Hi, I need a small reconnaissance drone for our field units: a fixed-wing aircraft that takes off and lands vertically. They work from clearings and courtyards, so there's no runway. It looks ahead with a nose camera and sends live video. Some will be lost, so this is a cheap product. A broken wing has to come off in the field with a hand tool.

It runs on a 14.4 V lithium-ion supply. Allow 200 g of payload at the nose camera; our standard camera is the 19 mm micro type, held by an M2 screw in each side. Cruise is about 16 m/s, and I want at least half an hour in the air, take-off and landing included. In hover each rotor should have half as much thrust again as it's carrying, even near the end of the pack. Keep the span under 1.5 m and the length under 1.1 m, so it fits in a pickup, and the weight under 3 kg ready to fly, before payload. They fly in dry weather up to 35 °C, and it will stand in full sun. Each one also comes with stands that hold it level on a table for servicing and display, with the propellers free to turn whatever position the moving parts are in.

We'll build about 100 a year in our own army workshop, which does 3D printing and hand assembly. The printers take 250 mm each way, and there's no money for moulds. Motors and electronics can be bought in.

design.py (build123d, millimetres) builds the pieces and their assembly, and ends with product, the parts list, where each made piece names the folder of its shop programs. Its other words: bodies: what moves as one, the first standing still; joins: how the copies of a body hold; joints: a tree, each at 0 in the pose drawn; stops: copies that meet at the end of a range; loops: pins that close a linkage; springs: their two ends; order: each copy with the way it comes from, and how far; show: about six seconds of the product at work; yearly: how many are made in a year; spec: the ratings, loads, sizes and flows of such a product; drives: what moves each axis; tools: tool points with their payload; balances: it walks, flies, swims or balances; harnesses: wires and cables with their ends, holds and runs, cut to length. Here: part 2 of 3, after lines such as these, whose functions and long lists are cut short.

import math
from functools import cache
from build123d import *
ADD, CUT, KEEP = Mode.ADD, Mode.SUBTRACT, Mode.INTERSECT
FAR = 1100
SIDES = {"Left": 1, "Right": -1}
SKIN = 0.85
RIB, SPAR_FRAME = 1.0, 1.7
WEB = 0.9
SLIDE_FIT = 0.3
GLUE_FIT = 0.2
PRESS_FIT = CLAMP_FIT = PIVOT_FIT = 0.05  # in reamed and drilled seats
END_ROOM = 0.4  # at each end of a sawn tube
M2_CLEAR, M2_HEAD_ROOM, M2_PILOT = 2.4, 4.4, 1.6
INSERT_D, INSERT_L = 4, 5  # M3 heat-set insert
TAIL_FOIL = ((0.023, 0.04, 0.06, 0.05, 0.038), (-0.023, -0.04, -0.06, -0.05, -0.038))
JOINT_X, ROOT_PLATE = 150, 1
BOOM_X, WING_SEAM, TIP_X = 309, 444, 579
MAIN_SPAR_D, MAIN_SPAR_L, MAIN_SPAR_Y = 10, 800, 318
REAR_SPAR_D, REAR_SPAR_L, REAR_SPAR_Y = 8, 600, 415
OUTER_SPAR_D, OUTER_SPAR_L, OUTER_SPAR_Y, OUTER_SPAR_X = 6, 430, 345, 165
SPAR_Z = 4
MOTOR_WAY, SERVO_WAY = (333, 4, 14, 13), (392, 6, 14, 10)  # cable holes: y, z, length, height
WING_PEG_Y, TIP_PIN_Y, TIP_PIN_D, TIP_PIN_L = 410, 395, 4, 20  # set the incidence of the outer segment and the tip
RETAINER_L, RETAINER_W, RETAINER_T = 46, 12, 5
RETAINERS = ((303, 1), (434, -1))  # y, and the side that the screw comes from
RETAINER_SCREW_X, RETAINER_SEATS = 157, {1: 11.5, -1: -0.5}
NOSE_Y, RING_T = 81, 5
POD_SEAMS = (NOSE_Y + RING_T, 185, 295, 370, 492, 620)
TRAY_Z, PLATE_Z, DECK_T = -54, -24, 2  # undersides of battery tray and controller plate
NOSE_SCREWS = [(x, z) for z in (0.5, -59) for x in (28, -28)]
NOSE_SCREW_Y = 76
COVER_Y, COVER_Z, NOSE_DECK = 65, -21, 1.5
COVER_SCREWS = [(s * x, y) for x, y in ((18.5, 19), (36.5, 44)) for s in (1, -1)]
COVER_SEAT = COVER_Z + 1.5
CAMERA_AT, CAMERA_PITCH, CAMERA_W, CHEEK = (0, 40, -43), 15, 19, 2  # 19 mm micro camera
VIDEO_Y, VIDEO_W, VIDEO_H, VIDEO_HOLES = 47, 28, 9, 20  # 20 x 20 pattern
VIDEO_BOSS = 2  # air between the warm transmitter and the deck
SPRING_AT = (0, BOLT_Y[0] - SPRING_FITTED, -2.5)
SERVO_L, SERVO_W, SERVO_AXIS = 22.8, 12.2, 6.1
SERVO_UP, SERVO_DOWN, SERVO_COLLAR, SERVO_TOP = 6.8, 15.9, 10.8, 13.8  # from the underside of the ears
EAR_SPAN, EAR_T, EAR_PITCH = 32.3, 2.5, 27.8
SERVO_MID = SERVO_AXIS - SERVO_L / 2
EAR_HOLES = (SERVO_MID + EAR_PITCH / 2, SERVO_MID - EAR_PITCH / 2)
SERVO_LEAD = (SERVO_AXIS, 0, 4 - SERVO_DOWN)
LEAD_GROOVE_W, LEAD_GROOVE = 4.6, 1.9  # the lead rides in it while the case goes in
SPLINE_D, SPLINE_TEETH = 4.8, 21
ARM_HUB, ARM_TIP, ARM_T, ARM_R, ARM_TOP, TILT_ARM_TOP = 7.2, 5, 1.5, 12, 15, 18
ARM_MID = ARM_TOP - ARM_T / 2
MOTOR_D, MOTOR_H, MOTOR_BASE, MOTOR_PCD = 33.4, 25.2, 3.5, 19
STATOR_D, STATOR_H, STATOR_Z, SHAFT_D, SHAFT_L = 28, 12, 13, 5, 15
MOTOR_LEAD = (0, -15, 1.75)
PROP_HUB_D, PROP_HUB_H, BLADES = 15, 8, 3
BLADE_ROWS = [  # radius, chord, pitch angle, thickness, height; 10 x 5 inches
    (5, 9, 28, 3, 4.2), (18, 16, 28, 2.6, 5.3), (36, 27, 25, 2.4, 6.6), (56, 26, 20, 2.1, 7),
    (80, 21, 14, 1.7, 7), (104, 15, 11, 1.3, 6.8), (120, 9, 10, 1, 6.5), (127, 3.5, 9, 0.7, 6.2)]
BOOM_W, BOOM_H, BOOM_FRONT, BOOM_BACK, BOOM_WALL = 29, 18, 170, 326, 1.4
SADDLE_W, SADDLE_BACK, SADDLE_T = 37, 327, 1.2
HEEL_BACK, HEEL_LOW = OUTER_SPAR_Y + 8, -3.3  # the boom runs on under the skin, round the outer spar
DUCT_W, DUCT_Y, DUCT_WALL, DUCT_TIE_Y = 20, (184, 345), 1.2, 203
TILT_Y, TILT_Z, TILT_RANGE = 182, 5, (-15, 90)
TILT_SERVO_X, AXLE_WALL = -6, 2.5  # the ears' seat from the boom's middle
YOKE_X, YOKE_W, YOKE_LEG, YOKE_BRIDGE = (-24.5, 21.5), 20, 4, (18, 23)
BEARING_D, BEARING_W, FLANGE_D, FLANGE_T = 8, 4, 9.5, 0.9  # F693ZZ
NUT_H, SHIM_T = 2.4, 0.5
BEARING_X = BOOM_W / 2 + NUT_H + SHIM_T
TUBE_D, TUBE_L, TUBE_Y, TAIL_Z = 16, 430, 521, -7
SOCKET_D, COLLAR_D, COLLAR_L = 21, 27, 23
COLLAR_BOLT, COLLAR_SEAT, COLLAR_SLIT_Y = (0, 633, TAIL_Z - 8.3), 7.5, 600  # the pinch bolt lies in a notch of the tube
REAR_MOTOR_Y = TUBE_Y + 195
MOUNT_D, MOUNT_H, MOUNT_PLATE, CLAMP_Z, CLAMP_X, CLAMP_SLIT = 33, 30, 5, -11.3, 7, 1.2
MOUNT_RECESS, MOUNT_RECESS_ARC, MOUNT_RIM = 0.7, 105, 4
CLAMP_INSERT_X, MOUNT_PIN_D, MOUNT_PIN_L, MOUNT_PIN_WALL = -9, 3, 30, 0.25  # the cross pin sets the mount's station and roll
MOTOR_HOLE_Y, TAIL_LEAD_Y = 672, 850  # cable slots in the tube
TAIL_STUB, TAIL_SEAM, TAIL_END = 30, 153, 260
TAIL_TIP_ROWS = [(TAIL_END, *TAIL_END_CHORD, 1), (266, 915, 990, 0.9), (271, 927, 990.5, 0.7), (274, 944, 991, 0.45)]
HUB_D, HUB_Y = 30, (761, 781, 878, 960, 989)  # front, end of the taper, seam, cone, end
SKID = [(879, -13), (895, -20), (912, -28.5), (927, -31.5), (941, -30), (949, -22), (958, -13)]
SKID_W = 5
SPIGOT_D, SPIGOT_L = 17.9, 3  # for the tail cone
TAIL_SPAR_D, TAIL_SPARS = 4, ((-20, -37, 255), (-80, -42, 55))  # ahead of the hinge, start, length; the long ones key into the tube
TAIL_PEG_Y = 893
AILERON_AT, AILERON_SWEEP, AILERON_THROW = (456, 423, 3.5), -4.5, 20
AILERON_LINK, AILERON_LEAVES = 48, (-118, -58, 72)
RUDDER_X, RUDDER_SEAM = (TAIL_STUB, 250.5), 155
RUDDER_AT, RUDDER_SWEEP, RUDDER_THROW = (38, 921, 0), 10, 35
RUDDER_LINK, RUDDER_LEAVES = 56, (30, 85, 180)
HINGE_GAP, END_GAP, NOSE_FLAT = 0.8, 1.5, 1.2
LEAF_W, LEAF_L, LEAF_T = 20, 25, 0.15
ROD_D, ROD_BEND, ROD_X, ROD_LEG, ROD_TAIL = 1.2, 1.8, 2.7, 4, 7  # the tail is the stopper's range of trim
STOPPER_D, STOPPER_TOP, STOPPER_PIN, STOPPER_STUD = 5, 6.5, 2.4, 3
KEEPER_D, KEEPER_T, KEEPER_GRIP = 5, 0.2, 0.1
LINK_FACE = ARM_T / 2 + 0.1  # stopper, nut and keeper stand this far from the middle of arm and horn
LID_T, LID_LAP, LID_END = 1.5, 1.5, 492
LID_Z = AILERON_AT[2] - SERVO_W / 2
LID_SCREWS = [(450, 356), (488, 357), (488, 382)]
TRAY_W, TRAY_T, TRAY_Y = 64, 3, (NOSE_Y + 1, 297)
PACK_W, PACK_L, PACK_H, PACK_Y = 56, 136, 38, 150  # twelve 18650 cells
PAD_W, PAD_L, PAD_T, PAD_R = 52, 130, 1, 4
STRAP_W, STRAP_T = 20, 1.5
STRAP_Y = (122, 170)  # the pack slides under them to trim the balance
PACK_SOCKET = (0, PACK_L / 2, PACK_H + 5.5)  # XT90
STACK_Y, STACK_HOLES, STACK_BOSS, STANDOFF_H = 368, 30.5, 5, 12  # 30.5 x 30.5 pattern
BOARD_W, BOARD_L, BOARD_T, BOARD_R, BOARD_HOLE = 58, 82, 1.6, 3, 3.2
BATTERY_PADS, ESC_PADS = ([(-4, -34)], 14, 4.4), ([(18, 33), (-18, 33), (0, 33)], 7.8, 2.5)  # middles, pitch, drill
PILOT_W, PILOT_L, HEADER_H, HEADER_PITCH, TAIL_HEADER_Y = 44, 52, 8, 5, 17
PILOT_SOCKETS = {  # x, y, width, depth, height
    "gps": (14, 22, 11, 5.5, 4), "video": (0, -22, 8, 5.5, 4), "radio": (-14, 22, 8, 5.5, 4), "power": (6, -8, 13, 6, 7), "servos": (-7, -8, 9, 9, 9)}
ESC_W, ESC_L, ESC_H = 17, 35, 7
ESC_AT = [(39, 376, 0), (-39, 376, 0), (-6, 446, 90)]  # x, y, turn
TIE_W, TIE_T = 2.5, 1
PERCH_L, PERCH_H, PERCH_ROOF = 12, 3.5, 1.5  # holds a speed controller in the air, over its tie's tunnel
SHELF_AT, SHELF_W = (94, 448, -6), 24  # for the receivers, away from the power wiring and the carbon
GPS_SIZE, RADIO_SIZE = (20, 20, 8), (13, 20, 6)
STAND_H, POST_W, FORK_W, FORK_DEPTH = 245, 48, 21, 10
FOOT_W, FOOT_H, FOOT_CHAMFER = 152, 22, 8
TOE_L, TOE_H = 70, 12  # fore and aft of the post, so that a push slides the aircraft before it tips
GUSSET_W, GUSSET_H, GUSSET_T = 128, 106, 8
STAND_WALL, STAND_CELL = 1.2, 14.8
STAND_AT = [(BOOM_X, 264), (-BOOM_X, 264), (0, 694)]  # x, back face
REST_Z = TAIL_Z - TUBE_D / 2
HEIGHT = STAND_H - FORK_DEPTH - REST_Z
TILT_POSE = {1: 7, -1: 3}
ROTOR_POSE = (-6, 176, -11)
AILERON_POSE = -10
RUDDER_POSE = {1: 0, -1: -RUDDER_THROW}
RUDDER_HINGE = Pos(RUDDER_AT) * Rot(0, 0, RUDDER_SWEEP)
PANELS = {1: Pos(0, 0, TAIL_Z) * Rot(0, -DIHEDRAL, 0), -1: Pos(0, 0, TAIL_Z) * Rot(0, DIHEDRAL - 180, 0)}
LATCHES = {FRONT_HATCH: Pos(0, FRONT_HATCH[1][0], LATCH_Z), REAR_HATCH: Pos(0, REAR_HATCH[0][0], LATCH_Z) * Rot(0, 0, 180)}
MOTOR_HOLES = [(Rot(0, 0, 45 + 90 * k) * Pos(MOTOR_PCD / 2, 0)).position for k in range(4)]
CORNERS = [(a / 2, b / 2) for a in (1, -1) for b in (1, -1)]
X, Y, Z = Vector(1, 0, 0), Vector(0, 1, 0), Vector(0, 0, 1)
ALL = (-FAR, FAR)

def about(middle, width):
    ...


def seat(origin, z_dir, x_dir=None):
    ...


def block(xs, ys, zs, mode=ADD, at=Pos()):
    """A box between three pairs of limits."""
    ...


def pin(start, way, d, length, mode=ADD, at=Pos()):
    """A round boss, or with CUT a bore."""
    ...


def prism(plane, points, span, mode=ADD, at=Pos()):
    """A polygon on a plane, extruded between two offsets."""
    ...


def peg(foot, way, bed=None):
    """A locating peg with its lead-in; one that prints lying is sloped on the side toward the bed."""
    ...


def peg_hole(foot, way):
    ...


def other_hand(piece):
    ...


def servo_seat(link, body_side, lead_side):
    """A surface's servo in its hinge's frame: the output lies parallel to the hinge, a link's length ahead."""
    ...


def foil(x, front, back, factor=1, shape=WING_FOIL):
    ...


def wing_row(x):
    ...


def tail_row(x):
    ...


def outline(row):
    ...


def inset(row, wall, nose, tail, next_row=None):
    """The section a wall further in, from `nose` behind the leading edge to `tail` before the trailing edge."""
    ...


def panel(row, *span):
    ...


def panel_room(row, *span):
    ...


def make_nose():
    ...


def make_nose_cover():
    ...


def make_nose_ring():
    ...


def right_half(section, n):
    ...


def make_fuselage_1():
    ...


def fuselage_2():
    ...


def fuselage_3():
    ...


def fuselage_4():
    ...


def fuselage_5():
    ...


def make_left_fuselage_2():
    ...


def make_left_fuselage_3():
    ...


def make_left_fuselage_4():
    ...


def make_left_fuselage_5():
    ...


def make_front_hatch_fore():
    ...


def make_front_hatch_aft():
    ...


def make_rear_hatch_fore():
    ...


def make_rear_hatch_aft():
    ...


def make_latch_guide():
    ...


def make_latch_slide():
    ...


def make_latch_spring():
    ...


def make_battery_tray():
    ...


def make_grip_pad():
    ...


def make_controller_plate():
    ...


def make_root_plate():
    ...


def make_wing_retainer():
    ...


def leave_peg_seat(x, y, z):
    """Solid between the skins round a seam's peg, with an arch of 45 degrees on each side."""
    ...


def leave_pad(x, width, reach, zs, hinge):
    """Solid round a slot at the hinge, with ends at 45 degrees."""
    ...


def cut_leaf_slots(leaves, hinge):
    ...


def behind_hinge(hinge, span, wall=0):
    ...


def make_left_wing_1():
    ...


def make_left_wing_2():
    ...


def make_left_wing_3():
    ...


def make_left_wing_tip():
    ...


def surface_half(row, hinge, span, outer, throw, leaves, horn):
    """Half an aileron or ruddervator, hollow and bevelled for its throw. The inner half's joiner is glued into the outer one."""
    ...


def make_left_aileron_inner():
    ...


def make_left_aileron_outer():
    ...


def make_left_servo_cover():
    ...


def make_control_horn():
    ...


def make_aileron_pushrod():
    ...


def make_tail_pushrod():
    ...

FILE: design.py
# ---------------------------------------------------------------- boom and tilt yoke

@cache
def make_left_boom():
    def wrap(gap, width):
        return Solid.make_loft([inset(wing_row(x), -gap, 0, 100) for x in about(BOOM_X, width)], True)

    axis = Pos(BOOM_X, TILT_Y, TILT_Z)
    low, high = about(TILT_Z, BOOM_H)
    mouth, end = DUCT_Y
    pocket = about(0, SERVO_W + 0.5)
    with BuildPart() as wing:
        add(wrap(0.25, SADDLE_W + 2))
        block(about(BOOM_X, BOOM_W), (0, BOOM_BACK), ALL, CUT)
    with BuildPart() as duct:
        prism(Plane.YZ, [(mouth, low + 1), (mouth, REST_Z), (end - 14, REST_Z), (end, low - 2), (end, low + 1)], about(BOOM_X, DUCT_W))
        fillet(duct.edges().filter_by(Axis.X, reverse=True).filter_by(Axis.Z, reverse=True).group_by(Axis.Z)[0], 5)
        prism(Plane.YZ, [(mouth, low), (mouth + 10, REST_Z + 3), (mouth + 10, REST_Z - 1), (mouth, REST_Z - 1)], ALL, CUT)
    with BuildPart() as way:
        with BuildSketch(Plane.XZ), Locations((BOOM_X, REST_Z + DUCT_WALL + 10)):
            RectangleRounded(DUCT_W - 2 * DUCT_WALL, 20, 5 - DUCT_WALL)
        extrude(amount=-end)
        prism(Plane.YZ, [(mouth - 1, low), (mouth - 1, REST_Z), (end - 16.5, REST_Z), (end - 2.5, low - 2), (end - 2.5, 0), (BOOM_BACK, 0), (BOOM_BACK - 6, low)], ALL, KEEP)
    with BuildPart() as heel:
        block(about(BOOM_X, BOOM_W), (BOOM_BACK - 1, HEEL_BACK), (HEEL_LOW, high))
        chamfer(heel.edges().filter_by(Axis.Y), 0.6)
    with BuildPart() as boom:
        block(about(BOOM_X, BOOM_W), (BOOM_FRONT, BOOM_BACK), (low, high))
        fillet(boom.edges().filter_by(Axis.Y), 1.5)
        chamfer(boom.edges().group_by(Axis.Y)[0], 0.5)
        add(wrap(SADDLE_T, SADDLE_W))
        block(ALL, (SADDLE_BACK, FAR), ALL, CUT)
        add(duct.part)
        add(wing.part, mode=CUT)
        add(heel.part)
        add(way.part, mode=CUT)
        y, z, long, tall = MOTOR_WAY  # the leads rise through the heel and leave it inboard
        block((0, BOOM_X + DUCT_W / 2 - DUCT_WALL), about(y, long), (HEEL_LOW, z + tall / 2), CUT)
        pin((0, OUTER_SPAR_Y, SPAR_Z), X, OUTER_SPAR_D + GLUE_FIT, FAR, CUT)
        pin((0, MAIN_SPAR_Y, SPAR_Z), X, MAIN_SPAR_D + SLIDE_FIT, FAR, CUT)
        floor, roof, start = low + BOOM_WALL, high - BOOM_WALL, TILT_Y + 24
        prism(Plane.YZ, [(start, floor), (MAIN_SPAR_Y - 17, floor), (MAIN_SPAR_Y - 8, TILT_Z), (MAIN_SPAR_Y - 17, roof), (start, roof)], about(BOOM_X, BOOM_W - 2 * BOOM_WALL), CUT)
        # Servo pocket, the recess and screw holes for its ears, the groove and window for its lead, and the axle's hole
        block((-BOOM_W, BOOM_W / 2 - AXLE_WALL), (-6.25, 17), pocket, CUT, axis)
        block((-BOOM_W, TILT_SERVO_X), (-11, 22), pocket, CUT, axis)
        for x, d in zip(EAR_HOLES, (2.2, M2_PILOT)):
            pin((TILT_SERVO_X, -x, 0), X, d, 8, CUT, axis)
        block((TILT_SERVO_X, 1), (-SERVO_AXIS - LEAD_GROOVE, 0), about(0, LEAD_GROOVE_W), CUT, axis)
        block((0, 11), (-20, 30), about(0, 10), CUT, axis)
        chamfer(boom.faces().sort_by(Axis.Y)[0].inner_wires()[0].edges(), 0.8)
        block((2.5, 9.5), (-20, -6.25), (-BOOM_H, 0), CUT, axis)
        pin((0, 0, 0), X, 3.2, BOOM_W, CUT, axis)
        for x in about(BOOM_X, 7.5):  # slots for a cable tie
            block(about(x, 2), about(DUCT_TIE_Y, TIE_W + 1.5), about(REST_Z, 4), CUT)
    return boom.part


def arm_outline(grow=0):
    """A servo arm's outline, along x."""
    with BuildSketch() as arm:
        Circle(ARM_HUB / 2 + grow)
        Polygon((0, 3 + grow), (0, -3 - grow), (ARM_R, -ARM_TIP / 2 - grow), (ARM_R, ARM_TIP / 2 + grow), align=None)
        with Locations((ARM_R, 0)):
            Circle(ARM_TIP / 2 + grow)
    return arm.sketch


def make_tilt_yoke():
    (inner, outer), (under, top) = YOKE_X, YOKE_BRIDGE
    with BuildPart() as yoke:
        with BuildSketch(Plane.YZ.offset(inner)):
            Circle(YOKE_W / 2)
            Rectangle(YOKE_W, top, align=(Align.CENTER, Align.MIN))
        extrude(amount=outer - inner)
        chamfer(yoke.edges().filter_by(Axis.X, reverse=True), 0.8)
        with BuildSketch(Plane.XZ), Locations(((inner + outer) / 2, 0)):
            RectangleRounded(outer - inner - 2 * YOKE_LEG, 2 * under, 1.5)
        extrude(amount=YOKE_W, both=True, mode=CUT)
        pin((0, 0, 0), X, BEARING_D - PRESS_FIT, outer, CUT)
        pin((BEARING_X + BEARING_W - FLANGE_T, 0, 0), X, FLANGE_D + 0.5, YOKE_LEG, CUT)
        pin((0, 0, 0), -X, ARM_HUB + GLUE_FIT, -inner, CUT)
        extrude(seat((TILT_SERVO_X - TILT_ARM_TOP + ARM_T, 0, 0), -X, Z) * arm_outline(GLUE_FIT / 2), amount=YOKE_LEG, dir=-X, mode=CUT)
        pin((0, 0, 0), Z, 8, top, CUT)
        for p in MOTOR_HOLES:
            pin(p, Z, 3.2, top, CUT)
    return yoke.part


# ---------------------------------------------------------------- tail

def make_tube_socket():
    with BuildPart() as socket:
        pin((0, POD_SEAMS[-1], TAIL_Z), Y, COLLAR_D, COLLAR_L)
        chamfer(socket.edges().sort_by(Axis.Y)[-1], 3)
        pin((0, POD_SEAMS[-1], TAIL_Z), -Y, SOCKET_D, POD_SEAMS[-1] - TUBE_Y - END_ROOM)
        pin((0, 0, TAIL_Z), Y, TUBE_D + CLAMP_FIT, FAR, CUT)
        chamfer(socket.edges().group_by(Axis.Y)[0] + socket.edges().group_by(Axis.Y)[-1].sort_by(SortBy.LENGTH)[:1], 0.5)
        block(about(0, CLAMP_SLIT), (COLLAR_SLIT_Y, FAR), (-FAR, TAIL_Z), CUT)
        bolt = Pos(COLLAR_BOLT)
        pin(X * -COLLAR_D, X, 3.2, 2 * COLLAR_D, CUT, bolt)
        block(about(0, 11), about(0, 3.2), (0, TUBE_D / 2), CUT, bolt)
        pin(X * COLLAR_SEAT, X, 6.2, COLLAR_D, CUT, bolt)
        with BuildSketch(Plane(bolt * seat(X * -COLLAR_SEAT, -X, Y))):  # the nut's pocket
            RegularPolygon(2.9, 6, major_radius=False)
        extrude(amount=COLLAR_D, mode=CUT)
    return socket.part


def make_rear_motor_mount():
    with BuildPart() as mount:
        Cylinder(MOUNT_D / 2, MOUNT_H)
        fillet(mount.edges().sort_by(Axis.Z)[0], 5)
        with BuildSketch(*[Plane.XZ.rotated((0, 0, side - MOUNT_RECESS_ARC / 2)) for side in (0, 180)]):
            with Locations((MOUNT_D / 2 - MOUNT_RECESS, MOUNT_H / 2 - MOUNT_RIM)):
                Rectangle(2 * MOUNT_RECESS, MOUNT_H, align=(Align.MIN, Align.MAX))
        revolve(axis=Axis.Z, revolution_arc=MOUNT_RECESS_ARC, mode=CUT)
        pin((0, -MOUNT_D, 0), Y, TUBE_D + CLAMP_FIT, 2 * MOUNT_D, CUT)
        block(about(0, CLAMP_SLIT), ALL, (-MOUNT_H, 0), CUT)
        pin((0, 0, 0), Z, 7, MOUNT_H, CUT)
        for p in MOTOR_HOLES:
            pin(p, Z, 3.2, MOUNT_H, CUT)
            pin(p + Z * (MOUNT_H / 2 - MOUNT_PLATE), -Z, 6, MOUNT_H, CUT)
        pin((-MOUNT_D, 0, 0), X, MOUNT_PIN_D, 2 * MOUNT_D, CUT)
        pin((-MOUNT_D, 0, CLAMP_Z), X, 3.2, 2 * MOUNT_D, CUT)
        pin((CLAMP_INSERT_X + INSERT_L, 0, CLAMP_Z), -X, INSERT_D, MOUNT_D, CUT)  # the screw draws the insert onto a shoulder
        pin((CLAMP_X, 0, CLAMP_Z), X, 6, MOUNT_D, CUT)
        pin((CLAMP_INSERT_X, 0, CLAMP_Z), -X, 5, MOUNT_D, CUT)
    return mount.part


def tail_servo_window(grow=GLUE_FIT / 2):
    servo = RUDDER_HINGE * servo_seat(RUDDER_LINK, -1, -1)
    with BuildPart() as window:
        block(about(SERVO_MID, SERVO_L + 2 * grow), about(0, 18), (-SERVO_DOWN - grow, SERVO_UP + grow + 0.2), at=servo)
        block(about(SERVO_MID, EAR_SPAN + 2 * grow + 0.4), about(0, 18), (-3 * grow - 3, EAR_T + grow + 0.2), at=servo)
        block(about(-1, 20 + 2 * grow), about(0, 18), (SERVO_UP, ARM_TOP + 2.5 + grow), at=servo)
        block((0, SERVO_AXIS + LEAD_GROOVE + grow), about(0, 18), about(SERVO_LEAD[2], LEAD_GROOVE_W), at=servo)
    return window.part


def cut_tail_spar_bores(at=Pos()):
    for y, x, length in TAIL_SPARS:
        pin((x - 0.25, y, 0), X, TAIL_SPAR_D + SLIDE_FIT, length + 0.25 + END_ROOM, CUT, at * RUDDER_HINGE)


@cache
def tail_hub():
    front, taper, seam, back, _ = HUB_Y
    with BuildPart() as hub:
        with BuildSketch(Plane.XY.offset(TAIL_Z)):
            with BuildLine():
                Polyline((HUB_D / 2 - 4, front), (0, front), (0, back), (HUB_D / 2, back), (HUB_D / 2, taper))
                TangentArc((HUB_D / 2, taper), (HUB_D / 2 - 4, front), tangent=(0, -1))
            make_face()
        revolve(axis=Axis((0, 0, TAIL_Z), Y))
        with BuildSketch(Plane.YZ.shift_origin((0, 0, TAIL_Z))):
            with BuildLine():
                Spline(*SKID)
                Line(SKID[-1], SKID[0])
            make_face()
        extrude(amount=SKID_W / 2, both=True)
        for at in PANELS.values():
            add(at * panel(tail_row, TUBE_D / 2, TAIL_STUB))
        pin((0, back, TAIL_Z), Y, SPIGOT_D, SPIGOT_L)
        pin((0, front, TAIL_Z), Y, TUBE_D + GLUE_FIT, FAR, CUT)
        with BuildSketch(Plane.XZ.offset(-taper).shift_origin((0, taper, TAIL_Z))):  # lightening cells
            for start, arc in ((78, 24), (192, 62), (286, 62)):
                SlotArc(Edge.make_circle((HUB_D + TUBE_D) / 4, start_angle=start, end_angle=start + arc), 5)
        extrude(amount=taper - back, mode=CUT)
        for at in PANELS.values():
            add(at * tail_servo_window(SLIDE_FIT / 2), mode=CUT)
            block((0, TAIL_STUB - 3), about(TAIL_LEAD_Y, 14), about(0, 6), CUT, at)
            block((HUB_D / 2 + 0.5, TAIL_STUB), (seam - 3, seam), about(0, 18), CUT, at)
            cut_tail_spar_bores(at)
    return hub.part


def make_tail_hub_front():
    with BuildPart() as hub:
        add(tail_hub())
        block(ALL, (0, HUB_Y[2]), ALL, KEEP)
    return hub.part


def make_tail_hub_rear():
    with BuildPart() as hub:
        add(tail_hub())
        block(ALL, (HUB_Y[2], FAR), ALL, KEEP)
    return hub.part


def make_tail_cone():
    long, bore = HUB_Y[4] - HUB_Y[3], SPIGOT_D + GLUE_FIT
    with BuildPart() as cone:
        with BuildSketch(Plane.XZ):
            Ellipse(HUB_D / 2, long)
            Rectangle(HUB_D, long, align=Align.MIN, mode=KEEP)
            Polygon((0, 0), (bore / 2, 0), (bore / 2, 2), (HUB_D / 2 - 1.5, 2), (HUB_D / 2 - 3, long / 2), (0, long - 2), align=None, mode=CUT)
        revolve(axis=Axis.Z)
    return cone.part


@cache
def tail_panel():
    with BuildPart() as room:
        add(panel_room(tail_row, TAIL_STUB + RIB, TAIL_END - RIB))
        add(behind_hinge(RUDDER_HINGE, (0, FAR), RIB), mode=CUT)
        add(tail_servo_window(1.2), mode=CUT)
        for y, x, length in TAIL_SPARS:
            block((x, x + length + 5), about(y, TAIL_SPAR_D + SLIDE_FIT + 2 * SKIN), ALL, CUT, RUDDER_HINGE)
        leave_peg_seat(TAIL_SEAM, TAIL_PEG_Y, 0)
        for x in RUDDER_LEAVES:
            leave_pad(x, LEAF_W + 3, -LEAF_L / 2 - 1.5, about(0, 2 * NOSE_FLAT), RUDDER_HINGE)
    with BuildPart() as fin:
        add(panel(tail_row, TAIL_STUB, TAIL_END))
        add(behind_hinge(RUDDER_HINGE, RUDDER_X), mode=CUT)
        add(room.solids().sort_by(SortBy.VOLUME)[-2:], mode=CUT)
        add(tail_servo_window(), mode=CUT)
        cut_tail_spar_bores()
        cut_leaf_slots(RUDDER_LEAVES, RUDDER_HINGE)
    return fin.part


def make_tail_panel_inner():
    with BuildPart() as fin:
        add(tail_panel())
        block((0, TAIL_SEAM), ALL, ALL, KEEP)
        add(peg((TAIL_SEAM, TAIL_PEG_Y, 0), X))
    return fin.part


def make_tail_panel_outer():
    with BuildPart() as fin:
        add(tail_panel())
        block((TAIL_SEAM, FAR), ALL, ALL, KEEP)
        peg_hole((TAIL_SEAM, TAIL_PEG_Y, 0), X)
    return fin.part


def make_tail_tip():
    with BuildPart() as tip:
        loft([Face(outline(foil(*row, shape=TAIL_FOIL))) for row in TAIL_TIP_ROWS])
    return tip.part


def make_ruddervator_inner():
    return surface_half(tail_row, RUDDER_HINGE, (RUDDER_X[0] + 1, RUDDER_SEAM), 0, RUDDER_THROW, RUDDER_LEAVES[:2], True)


def make_ruddervator_outer():
    return surface_half(tail_row, RUDDER_HINGE, (RUDDER_SEAM, RUDDER_X[1] - END_GAP), 1, RUDDER_THROW, RUDDER_LEAVES[2:], False)


# ---------------------------------------------------------------- right-hand pieces

def make_right_fuselage_2():
    return right_half(fuselage_2(), 2)


def make_right_fuselage_3():
    return right_half(fuselage_3(), 3)


def make_right_fuselage_4():
    return right_half(fuselage_4(), 4)


def make_right_fuselage_5():
    return right_half(fuselage_5(), 5)


def make_right_wing_1():
    return other_hand(make_left_wing_1())


def make_right_wing_2():
    return other_hand(make_left_wing_2())


def make_right_wing_3():
    return other_hand(make_left_wing_3())


def make_right_wing_tip():
    return other_hand(make_left_wing_tip())


def make_right_aileron_inner():
    return other_hand(make_left_aileron_inner())


def make_right_aileron_outer():
    return other_hand(make_left_aileron_outer())


def make_right_servo_cover():
    return other_hand(make_left_servo_cover())


def make_right_boom():
    return other_hand(make_left_boom())


# ---------------------------------------------------------------- display stand

def make_stand():
    """Drawn lying on its back, printed upright: x is its height, z runs toward its front."""
    pitch = STAND_CELL + WEB
    with BuildPart() as stand:
        block((0, FOOT_H), about(0, FOOT_W), (0, POST_W))
        chamfer(stand.edges().filter_by(Axis.X), FOOT_CHAMFER)
        block((0, TOE_H), about(0, POST_W), (-TOE_L, POST_W + TOE_L))
        block((0, STAND_H), about(0, POST_W), (0, POST_W))
        prism(Plane.XY, [(FOOT_H, GUSSET_W / 2), (FOOT_H, -GUSSET_W / 2), (GUSSET_H, -POST_W / 2), (GUSSET_H, POST_W / 2)], (0, GUSSET_T))
        with BuildSketch(), Locations((STAND_H, 0)):
            RectangleRounded(2 * FORK_DEPTH, FORK_W, 5)
        extrude(amount=POST_W, mode=CUT)
        for k in range(-3, 4):
            with BuildSketch(Plane.YZ) as cell:
                with Locations((k * pitch, POST_W / 2)):
                    Rectangle(STAND_CELL, POST_W - 2 * STAND_WALL)
                chamfer(cell.vertices().group_by(Axis.Y)[-1], 3)
            extrude(amount=(STAND_H - FORK_DEPTH if abs(k) < 2 else FOOT_H) - 2, mode=CUT)
            if abs(k) < 2:  # the toes are hollow too
                for zs in ((STAND_WALL - TOE_L, 0), (POST_W, POST_W + TOE_L - STAND_WALL)):
                    block((0, TOE_H - STAND_WALL), about(k * pitch, STAND_CELL), zs, CUT)
    return stand.part


# ---------------------------------------------------------------- bought parts

def tube(d, bore, length):
    with BuildPart() as part:
        with BuildSketch():
            Circle(d / 2)
            Circle(bore / 2, mode=CUT)
        extrude(amount=length)
    return part.part


def make_tail_tube():
    with BuildPart() as part:
        add(seat((0, TUBE_Y, TAIL_Z), Y) * tube(TUBE_D, TUBE_D - 2, TUBE_L))
        pin(X * -TUBE_D, X, 3.1, 2 * TUBE_D, CUT, Pos(COLLAR_BOLT))
        pin((-TUBE_D, REAR_MOTOR_Y, TAIL_Z), X, MOUNT_PIN_D, 2 * TUBE_D, CUT)
        with BuildSketch(Plane((0, MOTOR_HOLE_Y, TAIL_Z))):
            SlotOverall(24, 8, rotation=90)
        extrude(amount=TUBE_D, mode=CUT)
        for at in PANELS.values():
            with BuildSketch(Plane(at * seat((0, TAIL_LEAD_Y, 0), X, Y))):
                SlotOverall(14, 6)
            extrude(amount=TUBE_D, mode=CUT)
            y, x, _ = TAIL_SPARS[0]
            pin((x, y, 0), X, TAIL_SPAR_D + GLUE_FIT / 2, TUBE_D, CUT, at * RUDDER_HINGE)
    return part.part


def tail_spar(k):
    y, x, length = TAIL_SPARS[k]
    return seat((x, y, 0), X) * tube(TAIL_SPAR_D, TAIL_SPAR_D - 1, length)


def threaded_insert(length):
    with BuildPart() as part:
        pin((0, 0, 0), -Z, INSERT_D, length)
        Hole(1.5)
    return part.part


def button_screw(length):
    """ISO 7380, M3."""
    with BuildPart() as screw:
        with BuildSketch(Plane.XZ):
            with BuildLine():
                Polyline((1.2, 1.65), (0, 1.65), (0, -length), (1.15, -length), (1.5, 0.35 - length), (1.5, 0), (2.85, 0), (2.85, 0.25))
                RadiusArc((2.85, 0.25), (1.2, 1.65), -3)
            make_face()
        revolve(axis=Axis.Z)
        with BuildSketch(Plane.XY.offset(0.5)):
            RegularPolygon(1, 6, major_radius=False)
        extrude(amount=2, mode=CUT)
    return screw.part


def pan_screw(length, head=4, point=0.25):
    """2 mm pan head with a cross recess: ISO 7045, or with a point a tapping screw."""
    with BuildPart() as screw:
        pin((0, 0, 0), Z, head, 1.6)
        fillet(screw.edges().sort_by(Axis.Z)[-1], 0.8)
        pin((0, 0, 0), -Z, 2, length)
        chamfer(screw.edges().sort_by(Axis.Z)[0], point)
        for turn in (0, 90):
            block(about(0, 2), about(0, 0.5), (0.7, 2), CUT, Rot(0, 0, turn))
    return screw.part


def nut(d, flats, height, collar=0):
    with BuildPart() as part:
        pin((0, 0, 0), Z, flats * 1.16, height)
        chamfer(part.edges().filter_by(GeomType.CIRCLE), flats * 0.07)
        with BuildSketch():
            RegularPolygon(flats / 2, 6, major_radius=False)
        extrude(amount=height, mode=KEEP)
        if collar:
            pin((0, 0, height), Z, flats - 0.5, collar)
            fillet(part.edges().sort_by(Axis.Z)[-1], 0.6)
        Hole(d / 2)
    return part.part


def make_mount_pin():
    """ISO 13337, the light pattern for printed plastic and thin carbon."""
    with BuildPart() as roll:
        Cylinder(MOUNT_PIN_D / 2, MOUNT_PIN_L)
        chamfer(roll.edges().filter_by(GeomType.CIRCLE), 0.15)
        Hole(MOUNT_PIN_D / 2 - MOUNT_PIN_WALL)
        block(about(0, 0.36), (0, MOUNT_PIN_D), ALL, CUT)
    return roll.part


def make_linkage_stopper():
    """Swivels on its shoulder in the servo arm; the set screw clamps the pushrod."""
    with BuildPart() as stopper:
        pin(X * LINK_FACE, X, STOPPER_D, STOPPER_TOP - LINK_FACE)
        pin(X * -LINK_FACE, X, STOPPER_PIN, 2 * LINK_FACE)
        pin(X * 0, -X, 2, STOPPER_STUD)
        pin(X * ROD_X, X, 3, STOPPER_TOP, CUT)
        pin((ROD_X, -STOPPER_D, 0), Y, ROD_D + PIVOT_FIT, 2 * STOPPER_D, CUT)
    return stopper.part


def make_stopper_screw():
    """ISO 4026, M3 x 3."""
    with BuildPart() as screw:
        pin((0, 0, 0), -Z, 3, 3)
        chamfer(screw.edges().sort_by(Axis.Z)[0], 0.35)
        with BuildSketch():
            RegularPolygon(0.75, 6, major_radius=False)
        extrude(amount=-1.2, mode=CUT)
    return screw.part


def make_pushrod_keeper():
    """Its three prongs bend as it is pushed on, and bite into the wire."""
    with BuildPart() as keeper:
        with BuildSketch():
            Circle(KEEPER_D / 2)
            Circle((ROD_D - KEEPER_GRIP) / 2, mode=CUT)
            with PolarLocations(1, 3):
                SlotOverall(1.6, 0.4, mode=CUT)
        extrude(amount=KEEPER_T)
    return keeper.part


def make_bearing_outer_ring():
    with BuildPart() as ring:
        pin((0, 0, 0), Z, BEARING_D, BEARING_W)
        pin((0, 0, BEARING_W), -Z, FLANGE_D, FLANGE_T)
        Hole(2.35)
        for z in (0, BEARING_W - 0.3):
            pin((0, 0, z), Z, 6.8, 0.3, CUT)
    return ring.part


def make_motor_base():
    with BuildPart() as base:
        with BuildSketch():
            Circle(14.6)
            with PolarLocations(16, 3, angular_range=270):
                Circle(6, mode=CUT)
        extrude(amount=MOTOR_BASE)
        block(about(0, 9), (MOTOR_LEAD[1], 0), (0, MOTOR_BASE))
        pin((0, 0, 0), Z, 11, MOTOR_H - 3)
        Hole(SHAFT_D / 2 + 0.05)
        with Locations(*MOTOR_HOLES):
            Hole(1.5)
    return base.part


def make_motor_stator():
    with BuildPart() as stator, Locations((0, 0, STATOR_Z)):
        Cylinder(STATOR_D / 2, STATOR_H)
        Cylinder(STATOR_D / 2 - 1, STATOR_H + 5)
        Cylinder(5.5, MOTOR_H, mode=CUT)
        with PolarLocations(12, 12):
            Box(8, 1.1, MOTOR_H, mode=CUT)
    return stator.part


def make_motor_bell():
    with BuildPart() as bell:
        pin((0, 0, MOTOR_BASE + 0.5), Z, MOTOR_D, MOTOR_H - MOTOR_BASE - 1.5)
        chamfer(bell.edges().sort_by(Axis.Z)[-1], 1)
        pin((0, 0, 0), Z, MOTOR_D - 1.6, MOTOR_H - 2.5, CUT)
        with Locations((0, 0, STATOR_Z)), PolarLocations(STATOR_D / 2 + 1.3, 14):  # magnets
            Box(1.6, 5, STATOR_H + 1)
        with BuildSketch(Plane.XY.offset(MOTOR_H)), PolarLocations(10.6, 6):
            RectangleRounded(6.5, 6, 1.2)
        extrude(amount=-3, mode=CUT)
        pin((0, 0, MOTOR_H), -Z, 13, 2.5)
        pin((0, 0, 0.5), Z, SHAFT_D, MOTOR_H + SHAFT_L - 0.5)
        chamfer(bell.edges().sort_by(Axis.Z)[-1], 0.5)
    return bell.part


@cache
def make_propeller():
    """Turns anticlockwise, seen from above."""
    sections = []
    for r, chord, angle, thick, z in BLADE_ROWS:
        lead, trail = (0, chord * 0.45, 0), (0, -chord * 0.55, 0)
        back = Edge.make_bezier(lead, (0, chord * 0.45, thick), (0, 0, thick * 1.3), trail)
        face = Edge.make_bezier(trail, (0, 0, 0), (0, chord * 0.45, -thick * 0.4), lead)
        sections.append(Pos(r, 0, z) * Rot(angle, 0, 0) * Wire([back, face]))
    with BuildPart() as prop:
        pin((0, 0, 0), Z, PROP_HUB_D, PROP_HUB_H, at=Rot(0, 0, 180 / BLADES))
        with PolarLocations(0, BLADES):
            add(Solid.make_loft(sections))
        Hole(SHAFT_D / 2 + 0.05)
    return prop.part


def make_clockwise_propeller():
    with BuildPart() as prop:
        add(make_propeller())
        mirror(about=Plane.XZ, mode=Mode.REPLACE)
    return prop.part


def make_servo_case():
    with BuildPart() as case:
        block(about(SERVO_MID, SERVO_L), about(0, SERVO_W), (-SERVO_DOWN, SERVO_UP))
        fillet(case.edges().filter_by(Axis.Z), 0.6)
        with BuildSketch():
            with Locations((SERVO_MID, 0)):
                RectangleRounded(EAR_SPAN, SERVO_W, 1)
            with Locations(*[(x, 0) for x in EAR_HOLES]):
                Circle(1.1, mode=CUT)
        extrude(amount=EAR_T)
        pin((0, 0, 0), Z, 11.6, SERVO_COLLAR)
        pin((-6.6, 0, 0), Z, 5.6, SERVO_COLLAR)
        pin((0, 0, SERVO_COLLAR), -Z, SPLINE_D + 0.1, 8, CUT)
    return case.part


def spline(mode):
    teeth = [(Rot(0, 0, 180 * k / SPLINE_TEETH) * Pos(SPLINE_D / 2 - 0.05 - 0.25 * (k % 2), 0)).position for k in range(2 * SPLINE_TEETH)]
    prism(Plane.XY, [(p.X, p.Y) for p in teeth], (SERVO_COLLAR, SERVO_TOP), mode)


def make_servo_output():
    with BuildPart() as output:
        pin((0, 0, SERVO_COLLAR), -Z, SPLINE_D, 8)
        spline(ADD)
        pin((0, 0, SERVO_TOP), -Z, 2, 5, CUT)
    return output.part


def servo_arm(top):
    with BuildPart() as arm:
        extrude(Pos(0, 0, top) * arm_outline(), amount=ARM_T, dir=-Z)
        pin((0, 0, top), -Z, ARM_HUB, top - SERVO_COLLAR - 0.5)
        spline(CUT)
        pin((0, 0, 0), Z, 2.2, top, CUT)
        pin((ARM_R, 0, 0), Z, STOPPER_PIN + PIVOT_FIT, top, CUT)
    return arm.part


def hinge_set(leaves, angle):
    tip = (Rot(0, 0, angle) * Pos(LEAF_L / 2, 0)).position
    with BuildPart() as leaf:
        with BuildSketch(*[Plane.YZ.offset(x) for x in leaves]):
            SlotCenterPoint((-LEAF_L / 4, 0), (0, 0), LEAF_T)
            SlotCenterPoint(tip / 2, tip, LEAF_T)
        extrude(amount=LEAF_W / 2, both=True)
    return leaf.part


def band(wide, high, breadth, thick, buckle):
    """A strap or tie, closed round a section wide by high that stands on z = 0."""
    with BuildPart() as part:
        with BuildSketch(Plane.XZ), Locations((0, high / 2)):
            RectangleRounded(wide + 2 * thick, high + 2 * thick, thick)
            Rectangle(wide, high, mode=CUT)
        extrude(amount=breadth / 2, both=True)
        block(about(wide / 4, 5), about(0, breadth + 2), (high, high + buckle))
    return part.part


def make_battery():
    _, y, z = PACK_SOCKET
    with BuildPart() as pack:
        block(about(0, PACK_W), about(0, PACK_L), (0, PACK_H))
        fillet(pack.edges().filter_by(Axis.Y), 9)
        block(about(0, 23), (y - 20, y), about(z, 11))
    return pack.part


def make_power_board():
    with BuildPart() as board:
        with BuildSketch():
            RectangleRounded(BOARD_W, BOARD_L, BOARD_R)
            with GridLocations(STACK_HOLES, STACK_HOLES, 2, 2):
                Circle(BOARD_HOLE / 2, mode=CUT)
            for middles, pitch, drill in (BATTERY_PADS, ESC_PADS):
                with Locations(*middles), GridLocations(pitch, 0, 2, 1):
                    Circle(drill / 2, mode=CUT)
        extrude(amount=BOARD_T)
    return board.part


def make_standoff():
    with BuildPart() as post:
        for z in (0, STANDOFF_H - 4):
            with BuildSketch(Plane.XY.offset(z)):
                RegularPolygon(2.75, 6, major_radius=False)
            extrude(amount=4)
        pin((0, 0, 0), Z, 5.2, STANDOFF_H)
        pin((0, 0, 0), -Z, 3, 6)
        pin((0, 0, STANDOFF_H), -Z, 3, 6, CUT)
    return post.part

def make_flight_controller():
    with BuildPart() as unit:
        with BuildSketch():
            RectangleRounded(PILOT_W, PILOT_L, BOARD_R)
            with GridLocations(STACK_HOLES, STACK_HOLES, 2, 2):
                Circle(BOARD_HOLE / 2, mode=CUT)
        extrude(amount=BOARD_T)
        for s in (1, -1):  # output headers
            block((s * (PILOT_W / 2 - 8), s * PILOT_W / 2), about(0, 3 * HEADER_PITCH), (BOARD_T, BOARD_T + HEADER_H))
        block(about(0, 3 * HEADER_PITCH), about(TAIL_HEADER_Y, 8), (BOARD_T, BOARD_T + HEADER_H))
        for x, y, wide, deep, high in PILOT_SOCKETS.values():
            block(about(x, wide), about(y, deep), (BOARD_T, BOARD_T + high))
        block(about(0, 10), about(4, 10), (BOARD_T, BOARD_T + 1.4))  # processor
        for x in (-9, 9):  # gyro and barometer
            block(about(x, 3), about(4, 3), (BOARD_T, BOARD_T + 1))
    return unit.part


def module(wide, long, high, patch=0):
    """A board in heat-shrink, or under a patch aerial."""
    with BuildPart() as unit:
        block(about(0, wide), about(0, long), (0, high - patch))
        fillet(unit.edges().filter_by(Axis.Y), 1)
        if patch:
            block(about(0, wide - 2), about(0, long - 2), (high - patch, high))
    return unit.part


def make_video_transmitter():
    with BuildPart() as unit:
        block(about(0, VIDEO_W), about(0, VIDEO_W), (0, VIDEO_H))
        fillet(unit.edges().filter_by(Axis.Z), 2)
        for a, b in CORNERS:
            pin((a * VIDEO_HOLES, b * VIDEO_HOLES, 0), Z, 2.2, VIDEO_H, CUT)
            block((a * 15, a * 2 * VIDEO_W), (b * 15, b * 2 * VIDEO_W), (BOARD_T, VIDEO_H), CUT)
        for x in (-4.5, -1.5, 1.5, 4.5):  # cooling fins
            block(about(x, 1.5), ALL, (VIDEO_H - 2, VIDEO_H), CUT)
    return unit.part


def make_camera():
    with BuildPart() as unit:
        Box(CAMERA_W, CAMERA_W, CAMERA_W)
        fillet(unit.edges().filter_by(Axis.Y), 2)
        pin((0, 0, 0), -Y, 14, CAMERA_W)
        pin((0, -CAMERA_W, 0), Y, 10, 0.8, CUT)
        for s in (1, -1):
            pin((s * CAMERA_W / 2, 0, 0), X * -s, 2, 4, CUT)
    return unit.part


# ---------------------------------------------------------------- places

CRAFT = Pos(0, 0, HEIGHT)
TILTS = {s: CRAFT * Pos(s * BOOM_X, TILT_Y, TILT_Z) for s in (1, -1)}
YOKES = {s: TILTS[s] * Rot(TILT_POSE[s], 0, 0) for s in (1, -1)}
MOUNT = CRAFT * Pos(0, REAR_MOTOR_Y, TAIL_Z)
MOTORS = [YOKES[1] * Pos(0, 0, YOKE_BRIDGE[1]), YOKES[-1] * Pos(0, 0, YOKE_BRIDGE[1]), MOUNT * Pos(0, 0, MOUNT_H / 2)]
ROTORS = [at * Rot(0, 0, turn) for at, turn in zip(MOTORS, ROTOR_POSE)]
ROTOR_NAMES = ("left rotor", "right rotor", "rear rotor")
CAMERA = CRAFT * Pos(CAMERA_AT) * Rot(CAMERA_PITCH, 0, 0)
VIDEO = CRAFT * Pos(0, VIDEO_Y, COVER_Z + VIDEO_BOSS)
PACK = CRAFT * Pos(0, PACK_Y, TRAY_Z + TRAY_T + PAD_T)
DECK = CRAFT * Pos(0, 0, PLATE_Z + DECK_T)
BOARD = DECK * Pos(0, STACK_Y, STACK_BOSS)
PILOT = BOARD * Pos(0, 0, BOARD_T + STANDOFF_H)
ESCS = [DECK * Pos(x, y, PERCH_H) * Rot(0, 0, turn) for x, y, turn in ESC_AT]
GPS, RADIO = (CRAFT * Pos(s * SHELF_AT[0], *SHELF_AT[1:]) * Rot(0, 0, 90 * s) for s in (1, -1))
STACK = [Pos(a * STACK_HOLES, b * STACK_HOLES) for a, b in CORNERS]


class Surface:
    """A control surface with its servo and parallel linkage. Horn and arm point along -z of the hinge's frame."""

    def __init__(self, name, hinge, home, side, lead_side, link, leaves, pose, throw):
        self.name, self.hinge, self.link, self.range = name, hinge, link, [-throw - pose, throw - pose]
        self.horn = hinge * Rot(pose, 0, 0)
        self.place = self.horn * hinge.inverse() * home
        self.servo = hinge * servo_seat(link, side, lead_side)
        crank = hinge * Pos(0, -link) * Rot(pose, 0, 0)
        self.arm = crank * seat((side * ARM_MID, 0, 0), X * -side, -Z)
        self.rod = crank * Pos(0, 0, -ARM_R) * Rot(-pose, 0, 0) * Rot(0, 90 + 90 * side, 0)
        self.leaves = leaves


AILERONS = [Surface(f"{hand.lower()} aileron", CRAFT * Pos(s * AILERON_AT[0], *AILERON_AT[1:]) * Rot(0, 0, s * AILERON_SWEEP), CRAFT,
                    s, 1, AILERON_LINK, [s * x for x in AILERON_LEAVES], AILERON_POSE, AILERON_THROW) for hand, s in SIDES.items()]
RUDDERS = [Surface(f"{hand.lower()} ruddervator", CRAFT * PANELS[s] * RUDDER_HINGE * Rot(0, 90 + 90 * s, 0), CRAFT * PANELS[s],
                   s, -1, RUDDER_LINK, [-s * x for x in RUDDER_LEAVES], RUDDER_POSE[s], RUDDER_THROW) for hand, s in SIDES.items()]
SURFACES = AILERONS + RUDDERS


def on_tilt_axis(x, way, frames=TILTS, x_dir=-Y):
    """Both booms: a seat x outboard of the boom's middle, with its z outboard (1) or inboard (-1)."""
    return [at * seat((s * x, 0, 0), X * s * way, x_dir) for s, at in frames.items()]


TILT_SERVOS = on_tilt_axis(TILT_SERVO_X, -1)
TILT_ARMS = on_tilt_axis(TILT_SERVO_X, -1, YOKES, Z)


def copies(piece, places, offset=Pos()):
    return [at * offset * piece for at in places]


if __name__ == "__main__":
    both, fins = (1, -1), [CRAFT * at for at in PANELS.values()]
    m3x6, m3x8, m3x10 = button_screw(6), button_screw(8), button_screw(10)
    tapping, long_tapping, m3_nut = pan_screw(6, 3.8, 0.7), pan_screw(8, 3.8, 0.7), nut(3, 5.5, NUT_H)
    insert, m2_nut, rods = threaded_insert(INSERT_L), nut(2, 4, 1.6), [f.rod for f in SURFACES]
    case, output = make_servo_case(), make_servo_output()
    assembly = Compound(children=[
        CRAFT * make_left_fuselage_3(),  # Left fuselage 3-1
        CRAFT * make_right_fuselage_3(),  # Right fuselage 3-1
        CRAFT * make_fuselage_1(),  # Fuselage 1-1
        CRAFT * make_left_fuselage_2(),  # Left fuselage 2-1
        CRAFT * make_right_fuselage_2(),  # Right fuselage 2-1
        CRAFT * make_left_fuselage_4(),  # Left fuselage 4-1
        CRAFT * make_right_fuselage_4(),  # Right fuselage 4-1
        CRAFT * make_left_fuselage_5(),  # Left fuselage 5-1
        CRAFT * make_right_fuselage_5(),  # Right fuselage 5-1
        CRAFT * make_nose_ring(),  # Nose ring-1
        CRAFT * make_nose(),  # Nose-1
        CRAFT * make_nose_cover(),  # Nose cover-1
        *[CRAFT * seat((x, NOSE_Y, z), -Y) * insert for x, z in NOSE_SCREWS],  # Nose insert
        *[CRAFT * seat((x, NOSE_SCREW_Y, z), -Y) * m3x10 for x, z in NOSE_SCREWS],  # Nose screw
        *[CRAFT * Pos(x, y, COVER_SEAT) * tapping for x, y in COVER_SCREWS],  # Nose cover screw
        CAMERA * make_camera(),  # Camera-1
        *copies(pan_screw(5), [CAMERA * seat(X * s * (CAMERA_W / 2 + CHEEK), X * s) for s in both]),  # Camera screw
        VIDEO * make_video_transmitter(),  # Video transmitter-1
        *[VIDEO * Pos(a * VIDEO_HOLES, b * VIDEO_HOLES, BOARD_T) * long_tapping for a, b in CORNERS],  # Transmitter screw

        CRAFT * make_front_hatch_fore(),  # Front hatch fore-1
        CRAFT * make_front_hatch_aft(),  # Front hatch aft-1
        CRAFT * make_rear_hatch_fore(),  # Rear hatch fore-1
        CRAFT * make_rear_hatch_aft(),  # Rear hatch aft-1
        *copies(make_latch_guide(), [CRAFT * at for at in LATCHES.values()]),  # Latch guide
        *copies(make_latch_slide(), [CRAFT * at for at in LATCHES.values()]),  # Latch slide
        *copies(make_latch_spring(), [CRAFT * at for at in LATCHES.values()], seat(SPRING_AT, Y)),  # Latch spring

        CRAFT * Pos(0, sum(TRAY_Y) / 2, TRAY_Z) * Rot(0, 0, 90) * make_battery_tray(),  # Battery tray-1
        PACK * Pos(0, 0, -PAD_T) * make_grip_pad(),  # Grip pad-1
        PACK * make_battery(),  # Battery-1
        *copies(band(PACK_W, TRAY_T + PAD_T + PACK_H, STRAP_W, STRAP_T, 4), [CRAFT * Pos(0, y, TRAY_Z) for y in STRAP_Y]),  # Battery strap
        CRAFT * make_controller_plate(),  # Controller plate-1
        *[BOARD * at * insert for at in STACK],  # Stack insert
        BOARD * make_power_board(),  # Power board-1
        *copies(make_standoff(), [BOARD * at for at in STACK], Pos(0, 0, BOARD_T)),  # Damped standoff
        PILOT * make_flight_controller(),  # Flight controller-1
        *[PILOT * at * Pos(0, 0, BOARD_T) * m3x6 for at in STACK],  # Stack screw
        *copies(module(ESC_W, ESC_L, ESC_H), ESCS),  # Speed controller
        *copies(band(ESC_W, PERCH_ROOF + ESC_H, TIE_W, TIE_T, 4), ESCS, Pos(0, 0, -PERCH_ROOF)),  # Cable tie
        GPS * module(*GPS_SIZE, patch=4),  # Satellite receiver-1
        RADIO * module(*RADIO_SIZE),  # Radio receiver-1

        CRAFT * seat((-MAIN_SPAR_L / 2, MAIN_SPAR_Y, SPAR_Z), X) * tube(MAIN_SPAR_D, MAIN_SPAR_D - 2, MAIN_SPAR_L),  # Main spar-1
        CRAFT * seat((-REAR_SPAR_L / 2, REAR_SPAR_Y, SPAR_Z), X) * tube(REAR_SPAR_D, REAR_SPAR_D - 2, REAR_SPAR_L),  # Rear spar-1
        *copies(tube(OUTER_SPAR_D, OUTER_SPAR_D - 2, OUTER_SPAR_L), [CRAFT * seat((s * OUTER_SPAR_X, OUTER_SPAR_Y, SPAR_Z), X * s) for s in both]),  # Outer spar
        *copies(tube(TIP_PIN_D, TIP_PIN_D - 1, TIP_PIN_L), [CRAFT * seat((s * TIP_X - TIP_PIN_L / 2, TIP_PIN_Y, SPAR_Z), X) for s in both]),  # Tip pin
        *copies(make_root_plate(), [CRAFT * Pos(s * x, 0) for x in about(JOINT_X, ROOT_PLATE) for s in both]),  # Root plate
        *copies(make_wing_retainer(), [CRAFT * seat((s * JOINT_X, y, SPAR_Z), Z, X * s) for y, _ in RETAINERS for s in both]),  # Wing retainer
        *[CRAFT * seat((s * RETAINER_SCREW_X, y, SPAR_Z + up * RETAINER_T / 2), Z * up) * insert for y, up in RETAINERS for s in both],  # Wing insert
        *[CRAFT * seat((s * RETAINER_SCREW_X, RETAINERS[0][0], RETAINER_SEATS[1]), Z) * m3x10 for s in both],  # Front wing screw
        *[CRAFT * seat((s * RETAINER_SCREW_X, RETAINERS[1][0], RETAINER_SEATS[-1]), -Z) * m3x6 for s in both],  # Rear wing screw
        CRAFT * make_left_wing_1(),  # Left wing 1-1
        CRAFT * make_left_wing_2(),  # Left wing 2-1
        CRAFT * make_left_wing_3(),  # Left wing 3-1
        CRAFT * make_left_wing_tip(),  # Left wing tip-1
        CRAFT * make_right_wing_1(),  # Right wing 1-1
        CRAFT * make_right_wing_2(),  # Right wing 2-1
        CRAFT * make_right_wing_3(),  # Right wing 3-1
        CRAFT * make_right_wing_tip(),  # Right wing tip-1
        AILERONS[0].place * make_left_aileron_inner(),  # Left aileron inner-1
        AILERONS[0].place * make_left_aileron_outer(),  # Left aileron outer-1
        AILERONS[1].place * make_right_aileron_inner(),  # Right aileron inner-1
        AILERONS[1].place * make_right_aileron_outer(),  # Right aileron outer-1
        CRAFT * make_left_servo_cover(),  # Left servo cover-1
        CRAFT * make_right_servo_cover(),  # Right servo cover-1
        *[CRAFT * seat((s * x, y, LID_Z - LID_T), -Z) * tapping for s in both for x, y in LID_SCREWS],  # Servo cover screw

        *[f.servo * case for f in SURFACES],  # Servo case
        *[f.arm * output for f in SURFACES],  # Servo output
        *copies(servo_arm(ARM_TOP), [f.arm for f in SURFACES]),  # Servo arm
        *copies(pan_screw(5), [f.arm for f in SURFACES], Pos(0, 0, ARM_TOP)),  # Servo arm screw
        *[f.servo * Pos(x, 0, EAR_T) * long_tapping for f in AILERONS for x in EAR_HOLES],  # Servo screw
        *copies(make_control_horn(), [f.horn for f in SURFACES]),  # Control horn
        *copies(make_aileron_pushrod(), [f.rod for f in AILERONS]),  # Aileron pushrod
        *copies(make_tail_pushrod(), [f.rod for f in RUDDERS]),  # Tail pushrod
        *copies(make_linkage_stopper(), rods),  # Linkage stopper
        *copies(make_stopper_screw(), rods, seat(X * (ROD_X + ROD_D / 2 + 3), X)),  # Stopper screw
        *copies(m2_nut, rods, seat(X * -LINK_FACE, -X, Y)),  # Stopper nut
        *copies(make_pushrod_keeper(), [f.rod * Pos(0, f.link) for f in SURFACES], seat(X * -LINK_FACE, -X)),  # Pushrod keeper
        AILERONS[0].hinge * hinge_set(AILERONS[0].leaves, AILERON_POSE),  # Left aileron hinge-1
        AILERONS[1].hinge * hinge_set(AILERONS[1].leaves, AILERON_POSE),  # Right aileron hinge-1
        RUDDERS[0].hinge * hinge_set(RUDDERS[0].leaves, RUDDER_POSE[1]),  # Left ruddervator hinge-1
        RUDDERS[1].hinge * hinge_set(RUDDERS[1].leaves, RUDDER_POSE[-1]),  # Right ruddervator hinge-1

        CRAFT * make_left_boom(),  # Left boom-1
        CRAFT * make_right_boom(),  # Right boom-1
        *copies(case, TILT_SERVOS),  # Tilt servo case
        *copies(output, TILT_ARMS),  # Tilt servo output
        *copies(long_tapping, TILT_SERVOS, Pos(EAR_HOLES[1], 0, EAR_T)),  # Tilt servo screw
        *copies(pan_screw(12), TILT_SERVOS, Pos(EAR_HOLES[0], 0, EAR_T)),  # Tilt servo bolt
        *copies(m2_nut, TILT_SERVOS, seat((EAR_HOLES[0], 0, TILT_SERVO_X), -Z, Y)),  # Tilt servo nut
        *copies(servo_arm(TILT_ARM_TOP), TILT_ARMS),  # Tilt horn
        *copies(pan_screw(8), TILT_ARMS, Pos(0, 0, TILT_ARM_TOP)),  # Tilt horn screw
        *copies(make_tilt_yoke(), [at * seat((0, 0, 0), Z, X * s) for s, at in YOKES.items()]),  # Tilt yoke
        *copies(button_screw(16), on_tilt_axis(BOOM_W / 2 - AXLE_WALL, -1)),  # Axle screw
        *copies(m3_nut, on_tilt_axis(BOOM_W / 2, 1) + on_tilt_axis(BEARING_X + BEARING_W, 1)),  # Axle nut
        *copies(tube(6, 3.2, SHIM_T), on_tilt_axis(BOOM_W / 2 + NUT_H, 1)),  # Axle washer
        *copies(tube(4.6, 3.02, BEARING_W), on_tilt_axis(BEARING_X, 1)),  # Bearing inner ring
        *copies(make_bearing_outer_ring(), on_tilt_axis(BEARING_X, 1)),  # Bearing outer ring

        *copies(make_motor_base(), MOTORS),  # Motor base
        *copies(make_motor_stator(), MOTORS),  # Motor stator
        *copies(make_motor_bell(), ROTORS),  # Motor bell
        *[at * seat(p - Z * MOUNT_PLATE, -Z) * m3x8 for at in MOTORS for p in MOTOR_HOLES],  # Motor screw
        *copies(make_propeller(), ROTORS[::2], Pos(0, 0, MOTOR_H)),  # Propeller CCW
        ROTORS[1] * Pos(0, 0, MOTOR_H) * make_clockwise_propeller(),  # Propeller CW-1
        *copies(nut(SHAFT_D, 8, 4.7, 1.5), ROTORS, Pos(0, 0, MOTOR_H + PROP_HUB_H)),  # Propeller nut

        CRAFT * make_tube_socket(),  # Tube socket-1
        CRAFT * make_tail_tube(),  # Tail tube-1
        CRAFT * Pos(COLLAR_BOLT) * seat(X * COLLAR_SEAT, X) * button_screw(20),  # Collar screw-1
        CRAFT * Pos(COLLAR_BOLT) * seat(X * -COLLAR_SEAT, -X, Y) * nut(3, 5.5, NUT_H, 1.6),  # Collar nut-1
        MOUNT * make_rear_motor_mount(),  # Rear motor mount-1
        MOUNT * seat((0, 0, 0), X, Y) * make_mount_pin(),  # Mount pin-1
        MOUNT * seat((CLAMP_INSERT_X, 0, CLAMP_Z), -X) * insert,  # Clamp insert-1
        MOUNT * seat((CLAMP_X, 0, CLAMP_Z), X) * button_screw(16),  # Clamp screw-1
        CRAFT * make_tail_hub_front(),  # Tail hub front-1
        CRAFT * make_tail_hub_rear(),  # Tail hub rear-1
        CRAFT * seat((0, HUB_Y[3], TAIL_Z), Y) * make_tail_cone(),  # Tail cone-1
        *copies(tail_spar(0), fins, RUDDER_HINGE),  # Tail spar
        *copies(tail_spar(1), fins, RUDDER_HINGE),  # Short tail spar
        *copies(make_tail_panel_inner(), fins),  # Tail panel inner
        *copies(make_tail_panel_outer(), fins),  # Tail panel outer
        *copies(make_tail_tip(), fins),  # Tail tip
        *copies(make_ruddervator_inner(), [f.place for f in RUDDERS]),  # Ruddervator inner
        *copies(make_ruddervator_outer(), [f.place for f in RUDDERS]),  # Ruddervator outer

        *copies(make_stand(), [seat((x, y, 0), -Y, Z) for x, y in STAND_AT]),  # Stand
    ])


# ---------------------------------------------------------------- pieces

def at(place, *p):
    return [round(v, 3) for v in (place * Pos(*p)).position]


def way(place, v):
    return [round(c, 5) for c in (place * Pos(v)).position - place.position]


def some(name, count, lot=1):
    """The lot-th run of `count` copies."""
    return [f"{name}-{(lot - 1) * count + k + 1}" for k in range(count)]


def handed(*names):
    return [f"{hand} {name}" for name in names for hand in SIDES]


def made(material, finish, *names):
    return {name: {"folder": name.lower().replace(" ", "_"), "material": material, "finish": finish} for name in names}


def standard(size, *names):
    return {name: {"bought": size} | ({"finish": "blackened steel"} if size.startswith(("ISO7380", "ISO10511", "TAPPING")) else {}) for name in names}


def unit(name, material, finish, grams, **more):
    return {"bought": name, "material": material, "finish": finish, "grams": grams, **more}


def thread(d, pitch, start, end, male=False):
    return {"male": male, "d": d, "pitch": pitch, "from": list(start), "to": list(end)}


GREEN, DARK_GREEN, PALE, BLACK = "#86b895 plastic", "#2f4f3f plastic", "#d3d7d0 plastic", "#262a33 plastic"
MOTOR = "brushless outrunner motor 2812, 900 KV, 45 A, shaft M5, holes on 19"
SERVO = "analogue micro servo, metal gears, 21-tooth spline, 5 V, 0.18 N m"
TILT_SERVO = "digital micro servo 20 g, steel gears, 5 V, 0.45 N m"
BEARING = "flanged ball bearing F693ZZ, 3 x 8 x 4"
HORN_THREAD = [thread(2, 0.4, Z * SERVO_TOP, Z * (SERVO_TOP - 5))]

pieces = {
    **made("ASA", GREEN, "Fuselage 1",  # foaming, like the pale skins below
           *handed("fuselage 2", "fuselage 3", "fuselage 5", "wing 1", "wing 2", "wing 3", "aileron inner", "aileron outer")),
    **made("ASA", PALE, *handed("fuselage 4", "wing tip"), "Front hatch fore", "Front hatch aft", "Rear hatch fore", "Rear hatch aft",
           "Tail hub front", "Tail hub rear", "Tail cone", "Tail panel inner", "Tail panel outer", "Tail tip", "Ruddervator inner", "Ruddervator outer"),
    **made("PETG", "white plastic", "Stand"),
    **made("ASA", GREEN, "Nose", "Nose cover"),  # round the warm video transmitter
    **made("PETG", GREEN, "Nose ring", *handed("servo cover")),
    **made("PETG", DARK_GREEN, "Root plate"),
    **made("PETG", PALE, *handed("boom"), "Tilt yoke", "Rear motor mount", "Tube socket", "Wing retainer", "Control horn",
           "Latch guide", "Latch slide", "Battery tray", "Controller plate"),
    **made("stainless steel 304", "stainless steel", "Aileron pushrod", "Tail pushrod", "Latch spring"),  # hard-drawn spring wire
    **made("rubber EPDM", "black rubber", "Grip pad"),
    **made("FR4", "green plastic", "Power board"),
    **standard("INSERT M3x5", "Nose insert", "Stack insert", "Wing insert", "Clamp insert"),
    **standard("ISO7380 M3x6", "Stack screw", "Rear wing screw"),
    **standard("ISO7380 M3x8", "Motor screw"),
    **standard("ISO7380 M3x10", "Nose screw", "Front wing screw"),
    **standard("ISO7380 M3x16", "Axle screw", "Clamp screw"),
    **standard("ISO7380 M3x20", "Collar screw"),
    **standard("ISO4026 M3x3", "Stopper screw"),
    **standard("ISO7045 M2x5", "Camera screw", "Servo arm screw"),
    **standard("ISO7045 M2x8", "Tilt horn screw"),
    **standard("ISO7045 M2x12", "Tilt servo bolt"),
    **standard("TAPPING 2x6", "Nose cover screw", "Servo cover screw"),
    **standard("TAPPING 2x8", "Transmitter screw", "Servo screw", "Tilt servo screw"),
    **standard("ISO4032 M2", "Stopper nut", "Tilt servo nut"),
    **standard("ISO4032 M3", "Axle nut"),
    **standard("ISO10511 M3", "Collar nut"),
    **standard("ISO10511 M5", "Propeller nut"),
    "Axle washer": unit("small washer ISO 7092 M3, 3.2 x 6 x 0.5", "stainless steel", "steel", 0.1),
    "Mount pin": unit("slotted spring pin ISO 13337 3 x 30, light duty, 3.5 kN", "spring steel", "oiled spring steel", 0.5, flexible=True),
    "Linkage stopper": unit("linkage stopper for 1.2 wire, shoulder 2.4, stud M2", "brass", "brass", 0.8,
                            threads=[thread(2, 0.4, X * -LINK_FACE, X * -STOPPER_STUD, True), thread(3, 0.5, X * STOPPER_TOP, X * ROD_X)]),
    "Pushrod keeper": unit("push-on star washer for 1.2 wire", "spring steel", "oiled spring steel", 0.03, flexible=True),
    "Bearing inner ring": unit(BEARING, "bearing steel", "steel", 0.2),
    "Bearing outer ring": unit(BEARING, "bearing steel", "steel", 0.7),
    "Main spar": unit("carbon fibre tube 10 x 8 x 800", "carbon fibre", "black plastic", 35),
